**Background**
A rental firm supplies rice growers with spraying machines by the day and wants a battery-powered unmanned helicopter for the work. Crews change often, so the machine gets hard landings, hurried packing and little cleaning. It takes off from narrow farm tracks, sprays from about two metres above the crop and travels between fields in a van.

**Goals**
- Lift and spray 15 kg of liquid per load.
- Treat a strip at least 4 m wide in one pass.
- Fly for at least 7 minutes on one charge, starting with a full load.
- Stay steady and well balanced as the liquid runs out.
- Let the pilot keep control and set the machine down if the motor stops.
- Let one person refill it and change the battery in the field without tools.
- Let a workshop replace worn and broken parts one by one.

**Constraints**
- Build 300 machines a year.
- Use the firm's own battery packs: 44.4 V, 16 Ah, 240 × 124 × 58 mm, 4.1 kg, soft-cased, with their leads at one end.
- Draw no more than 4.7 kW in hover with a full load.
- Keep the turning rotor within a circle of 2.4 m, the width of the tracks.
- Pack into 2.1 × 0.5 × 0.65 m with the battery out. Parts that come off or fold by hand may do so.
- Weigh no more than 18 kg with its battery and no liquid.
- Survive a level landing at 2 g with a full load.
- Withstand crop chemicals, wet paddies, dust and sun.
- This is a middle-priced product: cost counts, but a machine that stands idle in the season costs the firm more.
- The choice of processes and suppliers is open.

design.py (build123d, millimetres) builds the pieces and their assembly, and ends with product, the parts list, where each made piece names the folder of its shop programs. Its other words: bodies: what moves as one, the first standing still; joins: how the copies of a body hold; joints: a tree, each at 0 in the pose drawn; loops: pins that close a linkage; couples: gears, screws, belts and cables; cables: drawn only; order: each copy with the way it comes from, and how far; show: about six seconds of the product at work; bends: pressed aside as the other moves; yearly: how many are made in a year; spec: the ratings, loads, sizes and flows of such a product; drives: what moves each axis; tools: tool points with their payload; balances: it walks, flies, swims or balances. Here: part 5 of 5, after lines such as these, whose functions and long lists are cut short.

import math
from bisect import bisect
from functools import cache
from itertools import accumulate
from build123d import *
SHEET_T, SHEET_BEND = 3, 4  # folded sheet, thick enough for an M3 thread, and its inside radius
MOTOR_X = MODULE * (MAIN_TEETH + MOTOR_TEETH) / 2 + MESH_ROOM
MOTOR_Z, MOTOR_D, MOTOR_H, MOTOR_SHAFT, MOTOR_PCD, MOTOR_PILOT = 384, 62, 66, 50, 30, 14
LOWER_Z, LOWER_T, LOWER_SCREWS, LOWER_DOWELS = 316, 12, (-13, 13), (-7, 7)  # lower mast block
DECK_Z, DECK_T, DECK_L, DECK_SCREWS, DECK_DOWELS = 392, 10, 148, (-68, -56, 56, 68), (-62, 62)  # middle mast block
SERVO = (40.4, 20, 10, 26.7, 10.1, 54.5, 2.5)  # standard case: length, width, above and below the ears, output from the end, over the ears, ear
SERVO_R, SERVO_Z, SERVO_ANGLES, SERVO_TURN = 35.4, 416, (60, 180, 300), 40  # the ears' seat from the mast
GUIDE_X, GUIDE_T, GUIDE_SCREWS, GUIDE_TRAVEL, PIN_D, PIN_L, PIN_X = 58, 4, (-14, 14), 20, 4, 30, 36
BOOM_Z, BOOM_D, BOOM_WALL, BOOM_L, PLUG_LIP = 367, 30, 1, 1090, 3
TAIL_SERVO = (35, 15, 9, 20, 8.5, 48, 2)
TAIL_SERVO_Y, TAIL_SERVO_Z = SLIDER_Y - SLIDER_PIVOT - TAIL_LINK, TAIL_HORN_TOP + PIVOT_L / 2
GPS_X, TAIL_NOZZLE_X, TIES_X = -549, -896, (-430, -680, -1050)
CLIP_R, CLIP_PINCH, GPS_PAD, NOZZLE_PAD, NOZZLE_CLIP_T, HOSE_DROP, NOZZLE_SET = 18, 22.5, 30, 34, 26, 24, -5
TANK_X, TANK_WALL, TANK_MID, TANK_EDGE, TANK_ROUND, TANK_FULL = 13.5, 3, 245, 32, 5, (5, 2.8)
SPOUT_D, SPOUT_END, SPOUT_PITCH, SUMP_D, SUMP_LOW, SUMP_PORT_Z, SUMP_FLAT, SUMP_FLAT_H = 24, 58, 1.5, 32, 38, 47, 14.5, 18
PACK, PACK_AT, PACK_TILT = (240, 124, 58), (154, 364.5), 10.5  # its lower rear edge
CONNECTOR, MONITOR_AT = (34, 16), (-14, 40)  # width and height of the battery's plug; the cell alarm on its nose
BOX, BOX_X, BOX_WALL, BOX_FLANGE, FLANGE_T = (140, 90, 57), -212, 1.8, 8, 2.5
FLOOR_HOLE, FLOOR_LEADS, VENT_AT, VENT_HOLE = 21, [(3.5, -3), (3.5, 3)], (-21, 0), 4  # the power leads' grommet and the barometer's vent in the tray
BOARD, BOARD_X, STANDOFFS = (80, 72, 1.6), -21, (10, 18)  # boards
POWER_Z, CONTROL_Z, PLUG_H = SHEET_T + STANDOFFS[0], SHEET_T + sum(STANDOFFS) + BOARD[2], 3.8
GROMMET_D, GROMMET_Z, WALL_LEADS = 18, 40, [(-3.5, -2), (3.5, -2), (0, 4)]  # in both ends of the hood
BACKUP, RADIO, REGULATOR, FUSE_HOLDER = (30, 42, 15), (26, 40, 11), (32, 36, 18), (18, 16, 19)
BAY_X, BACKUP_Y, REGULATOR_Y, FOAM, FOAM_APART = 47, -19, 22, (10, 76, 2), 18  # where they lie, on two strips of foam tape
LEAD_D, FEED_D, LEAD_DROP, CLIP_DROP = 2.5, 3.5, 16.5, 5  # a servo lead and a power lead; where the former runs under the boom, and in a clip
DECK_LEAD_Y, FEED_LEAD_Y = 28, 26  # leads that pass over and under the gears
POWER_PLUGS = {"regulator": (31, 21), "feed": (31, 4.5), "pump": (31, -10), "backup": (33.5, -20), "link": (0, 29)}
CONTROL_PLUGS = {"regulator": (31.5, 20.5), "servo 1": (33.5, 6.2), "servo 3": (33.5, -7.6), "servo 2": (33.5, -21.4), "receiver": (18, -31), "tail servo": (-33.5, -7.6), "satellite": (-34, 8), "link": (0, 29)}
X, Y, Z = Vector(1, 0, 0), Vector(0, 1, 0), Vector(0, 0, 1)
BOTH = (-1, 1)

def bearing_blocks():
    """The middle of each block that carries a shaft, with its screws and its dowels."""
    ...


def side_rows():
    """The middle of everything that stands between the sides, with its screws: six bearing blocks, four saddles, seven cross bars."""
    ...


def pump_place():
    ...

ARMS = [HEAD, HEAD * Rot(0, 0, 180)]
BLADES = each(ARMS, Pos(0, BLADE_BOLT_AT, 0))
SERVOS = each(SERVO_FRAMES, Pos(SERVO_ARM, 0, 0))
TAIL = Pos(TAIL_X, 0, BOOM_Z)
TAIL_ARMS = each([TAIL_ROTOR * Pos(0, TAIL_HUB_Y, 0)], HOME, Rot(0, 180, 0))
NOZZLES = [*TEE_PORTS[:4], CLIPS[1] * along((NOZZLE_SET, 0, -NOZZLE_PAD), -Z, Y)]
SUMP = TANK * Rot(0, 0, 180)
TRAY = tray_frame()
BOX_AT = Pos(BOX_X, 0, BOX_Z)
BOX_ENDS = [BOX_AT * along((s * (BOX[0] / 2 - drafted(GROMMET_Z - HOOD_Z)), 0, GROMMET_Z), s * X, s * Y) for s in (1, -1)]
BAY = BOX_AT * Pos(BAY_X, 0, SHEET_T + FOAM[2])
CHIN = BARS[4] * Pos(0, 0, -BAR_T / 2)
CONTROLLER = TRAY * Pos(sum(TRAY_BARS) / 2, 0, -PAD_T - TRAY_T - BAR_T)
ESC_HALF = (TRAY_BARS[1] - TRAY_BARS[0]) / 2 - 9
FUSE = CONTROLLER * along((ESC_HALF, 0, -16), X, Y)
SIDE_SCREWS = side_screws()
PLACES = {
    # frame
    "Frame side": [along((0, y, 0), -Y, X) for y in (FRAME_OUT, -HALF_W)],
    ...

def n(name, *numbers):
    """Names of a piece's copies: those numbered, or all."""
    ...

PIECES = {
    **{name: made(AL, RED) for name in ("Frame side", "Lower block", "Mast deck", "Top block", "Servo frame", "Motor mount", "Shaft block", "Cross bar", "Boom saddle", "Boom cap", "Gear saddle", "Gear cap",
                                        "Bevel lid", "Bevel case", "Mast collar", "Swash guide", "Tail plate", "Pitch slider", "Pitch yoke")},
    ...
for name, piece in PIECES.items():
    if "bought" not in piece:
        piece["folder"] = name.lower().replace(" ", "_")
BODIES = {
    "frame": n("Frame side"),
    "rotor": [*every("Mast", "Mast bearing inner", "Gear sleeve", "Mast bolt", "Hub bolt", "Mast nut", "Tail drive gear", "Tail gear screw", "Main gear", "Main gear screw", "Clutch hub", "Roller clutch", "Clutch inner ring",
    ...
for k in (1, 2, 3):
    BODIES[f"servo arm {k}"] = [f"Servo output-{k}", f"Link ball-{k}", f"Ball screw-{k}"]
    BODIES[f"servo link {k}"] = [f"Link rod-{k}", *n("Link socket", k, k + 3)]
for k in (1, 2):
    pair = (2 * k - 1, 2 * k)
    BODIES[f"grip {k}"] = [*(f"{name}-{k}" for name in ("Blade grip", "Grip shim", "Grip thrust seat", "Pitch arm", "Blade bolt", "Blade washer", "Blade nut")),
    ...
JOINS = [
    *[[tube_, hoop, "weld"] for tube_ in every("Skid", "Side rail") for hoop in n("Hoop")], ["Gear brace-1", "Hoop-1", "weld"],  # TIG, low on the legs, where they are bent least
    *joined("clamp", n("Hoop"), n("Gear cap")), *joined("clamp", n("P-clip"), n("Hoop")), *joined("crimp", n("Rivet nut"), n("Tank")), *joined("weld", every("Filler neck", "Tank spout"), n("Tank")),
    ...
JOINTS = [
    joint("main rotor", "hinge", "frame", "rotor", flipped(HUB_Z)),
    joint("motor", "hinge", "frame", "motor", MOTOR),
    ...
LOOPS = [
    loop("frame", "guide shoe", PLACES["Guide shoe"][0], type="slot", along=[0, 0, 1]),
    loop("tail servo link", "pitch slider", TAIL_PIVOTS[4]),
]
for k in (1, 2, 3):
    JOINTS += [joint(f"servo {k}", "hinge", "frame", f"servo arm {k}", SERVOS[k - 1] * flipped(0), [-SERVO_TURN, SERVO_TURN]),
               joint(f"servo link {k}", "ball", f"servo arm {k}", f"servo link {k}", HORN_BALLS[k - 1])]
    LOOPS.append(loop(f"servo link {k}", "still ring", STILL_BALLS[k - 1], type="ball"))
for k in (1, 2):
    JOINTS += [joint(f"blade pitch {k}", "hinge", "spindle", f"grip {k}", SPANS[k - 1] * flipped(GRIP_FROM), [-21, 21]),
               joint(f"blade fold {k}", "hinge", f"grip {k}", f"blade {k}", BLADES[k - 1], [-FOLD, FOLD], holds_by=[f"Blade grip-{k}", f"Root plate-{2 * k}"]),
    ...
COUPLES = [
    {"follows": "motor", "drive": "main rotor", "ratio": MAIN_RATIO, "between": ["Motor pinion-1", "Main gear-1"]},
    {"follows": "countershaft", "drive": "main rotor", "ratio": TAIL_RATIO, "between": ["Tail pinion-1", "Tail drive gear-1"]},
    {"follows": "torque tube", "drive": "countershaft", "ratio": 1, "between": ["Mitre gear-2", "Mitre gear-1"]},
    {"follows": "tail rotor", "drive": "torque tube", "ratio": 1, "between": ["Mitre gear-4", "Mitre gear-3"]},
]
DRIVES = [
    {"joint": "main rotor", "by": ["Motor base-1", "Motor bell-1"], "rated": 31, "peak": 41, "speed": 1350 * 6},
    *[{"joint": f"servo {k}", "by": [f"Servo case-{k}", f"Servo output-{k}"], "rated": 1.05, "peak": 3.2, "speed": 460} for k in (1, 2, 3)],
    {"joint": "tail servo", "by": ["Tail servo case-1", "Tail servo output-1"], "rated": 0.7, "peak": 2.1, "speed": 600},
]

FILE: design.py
def put(*names, only=(), way=Z, travel=30, **more):
    """Steps that bring these pieces' copies in together, along way of the first one's own coordinates; one step for each direction."""
    steps = {}
    for k in only or range(1, len(PLACES[names[0]]) + 1):
        place = PLACES[names[0]][k - 1]
        direction = tuple(round(v, 6) for v in (place * Pos(way)).position - place.position)
        steps.setdefault(direction if len(names) == 1 else (*direction, k), []).extend(f"{name}-{k}" for name in names)
    return [{"put": copies_, "from": list(direction[:3]), "travel": travel, **more} for direction, copies_ in steps.items()]


def first(*copies_):
    return [{"put": list(copies_)}]


def group(name, *steps):
    return [{"group": name, "steps": [step for some in steps for step in some]}]


def bring(name, way, travel):
    return [{"put": [f"@{name}"], "from": list(way), "travel": travel}]


def race(name, *only, way=Z, travel=20):
    return put(f"{name} inner", f"{name} outer", only=only, way=way, travel=travel)


def laid_in(name, how):
    return [{"put": [copy], "in_place": how} for copy in n(name)]


def fasten(side, *rows):
    """Dowels and screws through one frame side, into the blocks of these rows of side_rows(); a bearing block is pinned before it is screwed."""
    dowels = [2 * len(bearing_blocks()) * side + 2 * row + k for row in rows if row < len(bearing_blocks()) for k in (1, 2)]
    starts = [0, *accumulate(len(screws) for _, screws in side_rows())]
    screws = [(len(SIDE_SCREWS) - 4) * side + k + 1 for row in rows for k in range(starts[row], starts[row + 1])]
    return [*(put("Frame dowel", only=dowels, travel=15) if dowels else []), *put("Frame screw", only=screws)]


def arm_way(arm, way):
    return (arm * Pos(way)).position - arm.position


ORDER = [
    *group("tower", first("Mast deck-1"), race("Mast bearing", 2, way=-Z), put("Tower dowel", only=[1, 2, 3], travel=20), put("Servo frame", way=Y), put("Tower screw", only=range(1, 7)), put("Servo case", "Servo output", travel=45), put("Servo screw"),
           put("Top block"), race("Mast bearing", 3, way=-Z), put("Tower dowel", only=[4, 5, 6], travel=20), put("Tower screw", only=range(7, 13)), put("Lead clip", only=[1, 2], travel=10)),
    *group("main gear", first("Clutch hub-1"), put("Roller clutch", travel=35), put("Main gear", way=-Z), put("Main gear screw")),
    *group("lower block", first("Lower block-1"), race("Mast bearing", 1, way=-Z), put("Lead clip", only=[3, 4], travel=10)),
    *group("swashplate", first("Still ring-1"), race("Swash bearing", way=-Z), put("Race screw"), put("Guide pin"), put("Turning ring"), put("Swash race", "Swash ball")),
    *group("guide", first("Swash guide-1"), [{"put": ["Guide shoe-1"], "path": [[0, 0, -GUIDE_TRAVEL - 6], [15, 0, 0]]}]),
    *[step for k in (1, 2, 3) for step in group(f"servo link {k}", first(f"Link rod-{k}"), put("Link socket", "Link ball", only=[k, k + 3], way=-Y))],
    *[step for k in (1, 2) for step in group(f"grip {k}", first(f"Blade grip-{k}"), race("Grip bearing", 2 * k - 1), put("Grip sleeve", only=[k], travel=120), race("Grip bearing", 2 * k, travel=80),
                                             put("Pitch arm", only=[k], way=X), put("Arm screw", only=[2 * k - 1, 2 * k]))],
    *group("head", first("Hub-1"), put("Teeter bush", travel=12), put("Spindle", travel=130), put("Teeter pin", travel=35), put("Damper", only=[1, 3], travel=75), put("Damper", only=[2, 4], travel=75), put("Damper spacer", travel=70),
           bring("grip 1", arm_way(ARMS[0], Y), 80), bring("grip 2", arm_way(ARMS[1], Y), 80),
           put("Grip shim", travel=75), put("Grip thrust seat", "Grip thrust race", travel=75), put("Spindle washer", travel=70), put("Spindle screw", travel=80), put("Cheek bush", travel=15)),
    *[step for k in (1, 2) for step in group(f"pitch link {k}", first(f"Pitch link rod-{k}"), put("Link socket", "Link ball", only=[k + 6, k + 8], way=-Y))],
    *[step for k in (1, 2) for step in group(f"drive link {k}", first(f"Drive link-{k}"), put("Link stud", only=[k], way=-Z), put("Link socket", "Link ball", only=[k + 10], way=-Y))],
    *group("core", first("Mast-1"), put("Gear sleeve", way=-Z, travel=70), put("Mast bolt", travel=40), put("Mast nut", only=[1]), put("Tail drive gear", travel=220), put("Tail gear screw"),
           put("Clutch washer", travel=200), put("Clutch inner ring", travel=200), bring("main gear", Z, 200),
           put("Mast collar", travel=180), put("Collar screw"), bring("tower", Z, 170), bring("lower block", -Z, 30),
           bring("swashplate", Z, 90), *[bring(f"servo link {k}", Plane(SERVOS[k - 1]).z_dir, 20) for k in (1, 2, 3)], put("Ball screw", only=range(1, 7), travel=20),
           bring("head", Z, 50), put("Hub bolt", travel=45), put("Mast nut", only=[2]), put("Driver arm"), put("Link sleeve", only=[3, 4], travel=15), put("Hub pinch screw", travel=45),
           *[bring(f"drive link {k}", arm_way(ARMS[k - 1], Y), 30) for k in (1, 2)], put("Link sleeve", only=[1, 2], travel=15), put("Link screw", travel=25),
           *[bring(f"pitch link {k}", arm_way(ARMS[k - 1], X), 30) for k in (1, 2)], put("Ball screw", only=range(7, 13), travel=20), bring("guide", X, 20), put("Guide screw")),
    *group("controller", first("Speed controller-1"), put("Cross bar", only=[3, 4]), put("Controller screw"), put("Fuse holder")),
    *group("counter block", first("Shaft block-1"), race("Shaft bearing", 1, way=-Z)),
    *group("motor", first("Motor mount-1"), put("Motor base", "Motor bell", travel=60), put("Motor screw"), put("Motor pinion", way=-Z, travel=50), put("Gear set screw", only=[1]), bring("counter block", -Z, 20)),
    *group("shaft block", first("Shaft block-2"), race("Shaft bearing", 2, way=-Z)),
    *group("lid", first("Bevel lid-1"), race("Shaft bearing", 3, way=-Z)),
    *group("countershaft", first("Countershaft-1"), put("Mitre gear", only=[1]), put("Gear set screw", only=[3]), put("Bevel case", way=-Z, travel=70), put("Tail pinion", way=-Z), put("Gear set screw", only=[2]),
           bring("shaft block", -Z, 20), bring("lid", Z, 20), put("Lid screw")),
    *first("Frame side-1"), *bring("core", -Y, 120), *fasten(0, 0, 1), *bring("motor", X, 60), *fasten(0, 2, 3), *bring("countershaft", -X, 60), *fasten(0, 4, 5),
    *put("Boom saddle", way=-Y), *put("Gear saddle", way=-Y), *fasten(0, 6, 7, 8, 9), *bring("controller", -Y, 90), *put("Cross bar", only=range(5, 8), way=-Y), *fasten(0, 12, 13, 14),
    *put("Frame side", only=[2], travel=90), *fasten(1, *range(10), 12, 13, 14),
    # tail
    *[step for k in (1, 2) for step in group(f"cushion {k}", first(f"Bearing cushion-{k}"), race("Tube bearing", k, way=-Z), put("Cushion ring", only=[2 * k - 1], way=-Z), put("Cushion ring", only=[2 * k]))],
    *group("torque tube", first("Torque tube-1"), bring("cushion 1", X, 380), bring("cushion 2", -X, 380), put("Tube stub", way=-Z), put("Stub pin", travel=15)),
    *[step for k in (1, 2) for step in group(f"plug {k}", first(f"Boom plug-{k}"), race("Shaft bearing", k + 3, way=-Z))],
    *[step for k in (1, 2) for step in group(f"tail plate {k}", first(f"Tail plate-{k}"), race("Shaft bearing", k + 5, way=-Z))],
    *group("tail shaft", first("Tail shaft-1"), put("Rod bush", travel=15), put("Mitre gear", only=[4], travel=80), put("Gear set screw", only=[6])),
    *[step for k in (1, 2) for step in group(f"tail grip {k}", first(f"Tail grip-{k}"), race("Tail bearing", 2 * k - 1), race("Tail bearing", 2 * k, travel=45))],
    *group("tail hub", first("Tail hub-1"), bring("tail grip 1", arm_way(TAIL_ARMS[0], Z), 30), bring("tail grip 2", arm_way(TAIL_ARMS[1], Z), 30), put("Tail shim", travel=40),
           put("Tail thrust seat", "Tail thrust race", travel=40), put("Tail spindle washer", travel=35), put("Tail spindle screw", travel=40), put("Tail cheek bush", travel=10),
           put("Tail blade", way=Y), put("Tail blade bolt", travel=30), put("Tail blade washer", travel=10), put("Tail blade nut", travel=10)),
    *group("pitch rod", first("Pitch rod-1"), put("Rod nut", only=[1], way=-Z), race("Rod bearing"), put("Rod nut", only=[2]), put("Pitch slider")),
    *group("nozzle clip", first("Nozzle clip-1"), put("Hose fitting", only=[6]), put("Nozzle body", only=[5]), put("Nozzle cap", only=[5])),
    *group("tail", first("Tail boom-1"), bring("torque tube", X, 1150), bring("plug 1", X, 30), bring("plug 2", -X, 30), put("Mitre gear", only=[2, 3], way=-Z), put("Gear set screw", only=[4, 5]),
           put("Antenna clip", way=X, travel=460), bring("nozzle clip", -X, 380), put("Clip screw"), put("Satellite receiver"),
           put("Tail clamp", way=-X, travel=60), put("Tail clamp screw", travel=45), put("Tail skid", way=-Z), put("Tail skid nut", way=Z, along="Tail skid-1"),
           bring("tail plate 1", -Y, 30), bring("tail shaft", Y, 70), bring("tail plate 2", Y, 70), put("Tail plate screw"), put("Servo bracket", way=-Y), put("Bracket screw"),
           bring("pitch rod", -Y, 140), put("Tail servo case", "Tail servo output", travel=45), put("Tail servo screw"), put("Tail link", only=[3], way=Y), put("Pivot sleeve", only=[5, 6], travel=12), put("Pivot screw", only=[5, 6], travel=15),
           put("Tail cover right", way=-Y, travel=110), put("Tail cover left", way=Y, travel=110), put("Cover screw", travel=80),
           bring("tail hub", Y, 50), put("Tail hub screw", travel=15), put("Pitch yoke", way=Y), put("Rod nut", only=[3]), put("Tail link", only=[1, 2], way=-Y),
           put("Pivot sleeve", only=range(1, 5), travel=12), put("Pivot screw", only=range(1, 5), travel=15)),
    *bring("tail", -X, 160), *put("Boom screw"), *put("Boom cap", travel=50), *put("Boom cap screw", travel=50),
    # spray system and landing gear
    *group("pump", first("Pump-1"), put("Hose fitting", only=[1, 2])),
    *put("Buffer", only=range(5, 9), travel=15), *bring("pump", -Z, 40), *put("Buffer screw", only=range(5, 9), travel=60),
    *group("sump", first("Sump cap-1"), put("Hose fitting", only=[3]), put("Strainer"), put("Sump gasket")),
    *group("tank", first("Tank-1"), put("Filler neck", travel=60), put("Tank spout"), put("Rivet nut"), bring("sump", -Z, 30)),
    *group("landing gear", first("Hoop-1"), put("Side rail"), put("Hoop", only=[2], way=X), put("Skid", way=-Z), put("Gear brace", way=-Y),
           bring("tank", Z, 300), put("P-clip"), put("Tank screw")),
    *bring("landing gear", -Z, 100), *[{"put": [cap], "path": [[0, 0, -90], [s * 260, 0, 0]]} for cap, s in zip(n("Gear cap"), BOTH)],
    *put("Gear cap screw"), *put("Cap gasket"), *put("Filler cap"),
    *[step for k in (1, 2) for step in group(f"spray arm {k}", first(f"Spray tube-{k}"), put("Union ferrule", only=[k], way=-Z), put("Union ring", only=[k], way=-Z), put("Union nut", only=[k], travel=720),
                                             put("Spray tee", only=[2 * k - 1], travel=460), put("Spray tee", only=[2 * k]), put("End plug", only=[k]), put("Nozzle body", only=[2 * k - 1, 2 * k]), put("Nozzle cap", only=[2 * k - 1, 2 * k]))],
    *group("spray centre", first("Centre tube-1"), put("Spray tee", only=[5], travel=130), put("Boom hanger", only=[1], travel=90), put("Boom hanger", only=[2], way=-Z, travel=90), put("Spray tee", only=[6], travel=80),
           put("Union socket", travel=50), put("Union pin", travel=10), put("Hose fitting", only=[4, 5])),
    *bring("spray centre", -X, 120), *put("Hanger screw"), *put("Hanger pinch screw"), *bring("spray arm 1", -Y, 30), *bring("spray arm 2", Y, 30),
    *laid_in("Suction hose", "threaded"), *laid_in("Pressure hose", "threaded"), *laid_in("Tail hose", "threaded"), *laid_in("Hose tie", "tied"), *laid_in("Lead tie", "tied"),
    # electronics, battery and blades
    *put("Cross bar", only=[1, 2]), *fasten(0, 10, 11), *fasten(1, 10, 11),
    *put("Buffer", only=range(1, 5)), *put("Box tray"), *put("Floor grommet", travel=10), *put("Vent patch"), *put("Buffer screw", only=range(1, 5)),
    *put("Lower standoff"), *put("Power board"), *put("Upper standoff"), *put("Control board"), *put("Board screw"), *put("Foam pad", travel=55), *put("Backup battery", travel=55), *put("Radio receiver", travel=40), *put("Servo regulator", travel=55),
    *group("hood", first("Box hood-1"), put("Grommet", travel=10), put("Rear grommet", travel=10)), *put("Box gasket", travel=55), *bring("hood", Z, 60), *put("Hood screw"),
    *put("Power socket", way=-Z), *put("Socket screw"),
    *put("Battery tray"), *put("Tray screw"), *put("Battery pad"), *put("Lip pad", travel=10), *put("Battery"), *put("Strap guard"), *put("Cell monitor"), *laid_in("Rear strap", "tied"), *laid_in("Front strap", "tied"), *put("Power plug", way=X),
    *[step for k in (1, 2) for step in (*group(f"blade {k}", first(f"Main blade-{k}"), put("Blade weight", only=[k], way=-Y), put("Blade underside", only=[k], way=-Z), put("Root plate", only=[2 * k - 1, 2 * k]), put("Root bush", only=[k])), *bring(f"blade {k}", arm_way(ARMS[k - 1], Y), 60))],
    *put("Blade bolt", travel=50), *put("Blade washer"), *put("Blade nut"),
]


def cable(d, finish, *corners):
    """A lead on the frame, straight from corner to corner and bent round each."""
    points = [Vector(p) for p in corners]
    ways = [(b - a).normalized() for a, b in zip(points, points[1:])]
    cuts = [0, *(3.2 * d * math.tan(math.radians(u.get_angle(v)) / 2) for u, v in zip(ways, ways[1:])), 0]
    through = []
    for a, b, way, ahead, behind in zip(points, points[1:], ways, cuts, cuts[1:]):
        room = (b - a).length
        grow = min(2, 0.96 * room / (ahead + behind)) if ahead + behind else 1
        through += [["frame", list(spot), list(way)] for spot in (a + way * ahead * grow, b - way * behind * grow)]
    return {"d": d, "finish": finish, "through": through}


def spot(place, *point):
    return (place * Pos(*point)).position


def plug(board, name, out=0, aside=0):
    """A plug on one of the boards, or a point that far in front of it."""
    (x, y), z = (POWER_PLUGS[name], POWER_Z) if board == "power" else (CONTROL_PLUGS[name], CONTROL_Z)
    return spot(BOX_AT, BOARD_X + x + math.copysign(out, x), y + aside, z + BOARD[2] + PLUG_H)


def servo_lead(k, reach):
    return spot(SERVOS[k - 1], SERVO[4] + reach, 0, 4.5 - SERVO[3])


def on_boom(x, y, z):
    return Vector(x, y, BOOM_Z + z)


def through_wall(end, k):
    """Three points in line through a hole of the front or the rear grommet, from outside."""
    return [spot(BOX_ENDS[end], *WALL_LEADS[k], z) for z in (24, 2, -BOX_WALL - 2)]


def into_box(k, name):
    return [*through_wall(0, k), plug("control", name, 42), plug("control", name, 12), plug("control", name)]


def out_of_box(s, name):
    return [plug("control", name), *through_wall(1, s < 0)[::-1], on_boom(-318, s * 21, 18), on_boom(-326, s * 21, -8), on_boom(-365, s * 5.2, -19)]


def through_floor(k, name):
    """From under the box to a plug of the power board."""
    x, y = FLOOR_HOLE + FLOOR_LEADS[k][0], FLOOR_LEADS[k][1]
    return [*(spot(BOX_AT, x, y, z) for z in (-13, -2, SHEET_T + 2, POWER_Z + BOARD[2] + PLUG_H)), plug("power", name)]


ORANGE, DARK = "#e8781e rubber", "black rubber"
FLOOR_X = BOX_X + FLOOR_HOLE + FLOOR_LEADS[0][0]
# Supply rails
#   44.4 V, 105 A in hover with a full tank and 160 A peak: battery, two 8 AWG leads, 180 A anti-spark plug (the isolator on the ground), socket, two 8 AWG leads, 200 A speed controller.
#   44.4 V, 5 A: from the speed controller's input through a 10 A blade fuse and the four-core feed to the power board, which fuses its converters and the servo regulator apart. The feed's other two cores carry the throttle pulse, and pass the fuse holder by
#   12 V, 2.5 A: step-down converter on the power board, for the pump.
#   7.4 V, 19 A with all four servos stalled: 20 A servo regulator, to the control board's servo bus. The 6.6 V backup battery takes over inside the regulator, which the processor holds switched on in flight.
#   7.4 V, 0.3 A: second converter of the power board, by the flat link to the control board, for radio and logic; it also keeps the backup charged. It and the servo bus each feed the logic through a diode, so neither feeds back.
#   5 V, 0.1 A and 3.3 V, 0.1 A: regulators on the control board, for the satellite receiver and for processor, gyros and barometer.
# Consumers
#   Main motor: speed controller with governor, three phase leads. Only the transmitter's cut switch takes its throttle pulse away. On loss of the link the processor stops the pump, hovers on gyros, barometer and satellites, then returns and lands under power.
#   Three swash servos and the tail servo, 5 A peak each: their own drivers and position sensors; one three-core lead each to a locking 8 A plug, a 7 A fuse and a timer output of the control board.
#   Pump: MOSFET for 3 V gate drive and freewheel diode on the power board, two-core lead; pulsed by the control board with the ground speed.
#   Satellite receiver with compass, and radio receiver, whose aerials lie under the plastic hood: serial inputs of the control board, one lead each. Cell alarm: the battery's balance lead.
CABLES = [
    *[cable(6.5, ORANGE, spot(TRAY, PACK[0], 26 + s * 6, 40), spot(TRAY, PACK[0] + 30, 26 + s * 6, 40), spot(CHIN, 96, s * 8, -CONNECTOR[1] / 2), spot(CHIN, 38, s * 8, -CONNECTOR[1] / 2)) for s in BOTH],
    *[cable(6.5, finish, spot(CHIN, -10, y, -CONNECTOR[1] / 2), spot(CHIN, -59, y, -CONNECTOR[1] / 2), spot(CONTROLLER, 26, y, -26)) for y, finish in ((-8, "red rubber"), (8, DARK))],
    *[cable(4.5, DARK, spot(CONTROLLER, -ESC_HALF, y, -14), (MOTOR_X + MOTOR_D / 2 + 1, y, 340), (MOTOR_X + MOTOR_D / 2 + 1, y, MOTOR_Z)) for y in (-6, 0, 6)],
    cable(FEED_D, DARK, spot(FUSE, FUSE_HOLDER[0] / 2, 0, 13), spot(FUSE, 30.5, 0, 13), spot(CONTROLLER, -50, 30.5, -16), (155, FEED_LEAD_Y, 326), *[(x, FEED_LEAD_Y, LOWER_Z - CLIP_DROP) for x in (120, -92)],
          (-116, 26, 321.2), (-150, 26, 321.2), (FLOOR_X, 22, 326), (FLOOR_X, 22, 376), *through_floor(1, "feed")),
    cable(FEED_D, DARK, *through_floor(0, "pump")[::-1], (FLOOR_X, -22, 376), (FLOOR_X, -22, 334), (-235, 0, 334), spot(pump_place(), -50, 0, -4)),
    cable(3, "white rubber", *[spot(TRAY, PACK[0] + x, y, z) for x, y, z in ((0, 8, 44), (14, 8, 44), (22, 4, -34), (22, -20, -34), (14, -14, 4), (5, -14, 24), (5, MONITOR_AT[0], MONITOR_AT[1] - 8))]),
    cable(LEAD_D, DARK, servo_lead(1, 0), servo_lead(1, 36), (-84, 24, 428), *into_box(1, "servo 1")),
    cable(LEAD_D, DARK, servo_lead(2, 0), servo_lead(2, 28), (-62, -58, SERVO_Z), (-88, -24, 432), *into_box(0, "servo 2")),
    cable(LEAD_D, DARK, servo_lead(3, 0), servo_lead(3, 24), (54, 15, DECK_Z - CLIP_DROP), *[(x, DECK_LEAD_Y, DECK_Z - CLIP_DROP) for x in (38, -86)], (-86, 6, 424), *into_box(2, "servo 3")),
    cable(LEAD_D, DARK, *out_of_box(1, "satellite"), on_boom(GPS_X + 70, 5.2, -19), on_boom(GPS_X + 46, 21, -7), on_boom(GPS_X + 19, 15, 14), on_boom(GPS_X + 18, 14, GPS_PAD + 3)),
    cable(LEAD_D, DARK, *out_of_box(-1, "tail servo"), on_boom(TAIL_NOZZLE_X + 70, -5.2, -19), on_boom(TAIL_NOZZLE_X + 40, -14, -18), on_boom(TAIL_NOZZLE_X - 25, -14, -18), on_boom(TAIL_NOZZLE_X - 80, 0, -LEAD_DROP),
          *[spot(TAIL, *p) for p in ((140, 0, -LEAD_DROP), (100, 0, -HOSE_DROP), (63, 0, -HOSE_DROP), (57, -31, -19), (30.4, -39, -16), (30.4, -39, 25), (16, -38, 32), (16, TAIL_SERVO_Y + TAIL_SERVO[0] - TAIL_SERVO[4], 32))]),
    cable(3, DARK, plug("power", "regulator", BAY_X - REGULATOR[0] / 2 - BOARD_X - POWER_PLUGS["regulator"][0]), plug("power", "regulator")),
    cable(4.5, "red rubber", spot(BAY, 5, REGULATOR_Y, REGULATOR[2]), plug("control", "regulator", 41), plug("control", "regulator")),
    cable(3, "red rubber", *[spot(BAY, 8, y, 8) for y in (BACKUP_Y + BACKUP[1] / 2, REGULATOR_Y - REGULATOR[1] / 2)]),
    cable(2, "red rubber", plug("power", "backup", BAY_X - BACKUP[0] / 2 - BOARD_X - POWER_PLUGS["backup"][0]), plug("power", "backup")),
    cable(2, DARK, *[spot(BAY, -6, CONTROL_PLUGS["receiver"][1], BACKUP[2] + RADIO[2] + z) for z in (0, 20)], plug("control", "receiver") + Z * 13, plug("control", "receiver")),
    cable(1, "grey rubber", plug("power", "link"), plug("power", "link", 0, 11), plug("control", "link", 0, 11), plug("control", "link")),
]


def servos(left, rear, right, tail=0):
    return {"servo 1": left, "servo 2": rear, "servo 3": right, "tail servo": tail}


product = {
    "name": "Crop spraying unmanned helicopter",
    "yearly": 300,
    "pieces": PIECES,
    "bodies": BODIES,
    "joins": JOINS,
    "joints": JOINTS,
    "loops": LOOPS,
    "couples": COUPLES,
    "bends": [[damper, "Hub-1"] for damper in n("Damper")],
    "drives": DRIVES,
    "tools": [{"on": "Tank-1", "at": [TANK_X, 0, TANK_MID], "payload_kg": 15}],
    "balances": True,
    "cables": CABLES,
    "order": ORDER,
    "show": [
        {"move": {"main rotor": 180}, "seconds": 1},
        {"move": {"main rotor": 540, **servos(24, 24, 24, 12)}, "seconds": 1, "steady": True},
        {"move": {"main rotor": 900, **servos(2, 36, 2, 12)}, "seconds": 1, "steady": True},
        {"move": {"main rotor": 1260, **servos(34, 16, -2, -14)}, "seconds": 1, "steady": True},
        {"move": {"main rotor": 1620, **servos(24, -6, 24, 20)}, "seconds": 1, "steady": True},
        {"move": {"main rotor": 1800, **servos(0, 0, 0)}, "seconds": 1},
    ],
    "spec": {
        "grams": 15500,
        "volts": 44.4,
        "watts": 4700,
        # A full tank in a landing at 2 g, and a blade's pull at 1350 rpm.
        "loads": [{"on": "Tank-1", "newtons": 300, "way": [0, 0, -1]},
                  {"on": "Root bush-1", "newtons": 6900, "way": list(arm_way(ARMS[0], Y)), "at": list(BLADES[0].position)}],
        "flows": [{"of": "water", "bar": 2.5, "in": list(spot(SUMP, 0, 0, SUMP_PORT_Z)), "out": list(spot(nozzle, 0, 0, 38))} for nozzle in NOZZLES],
    },
}
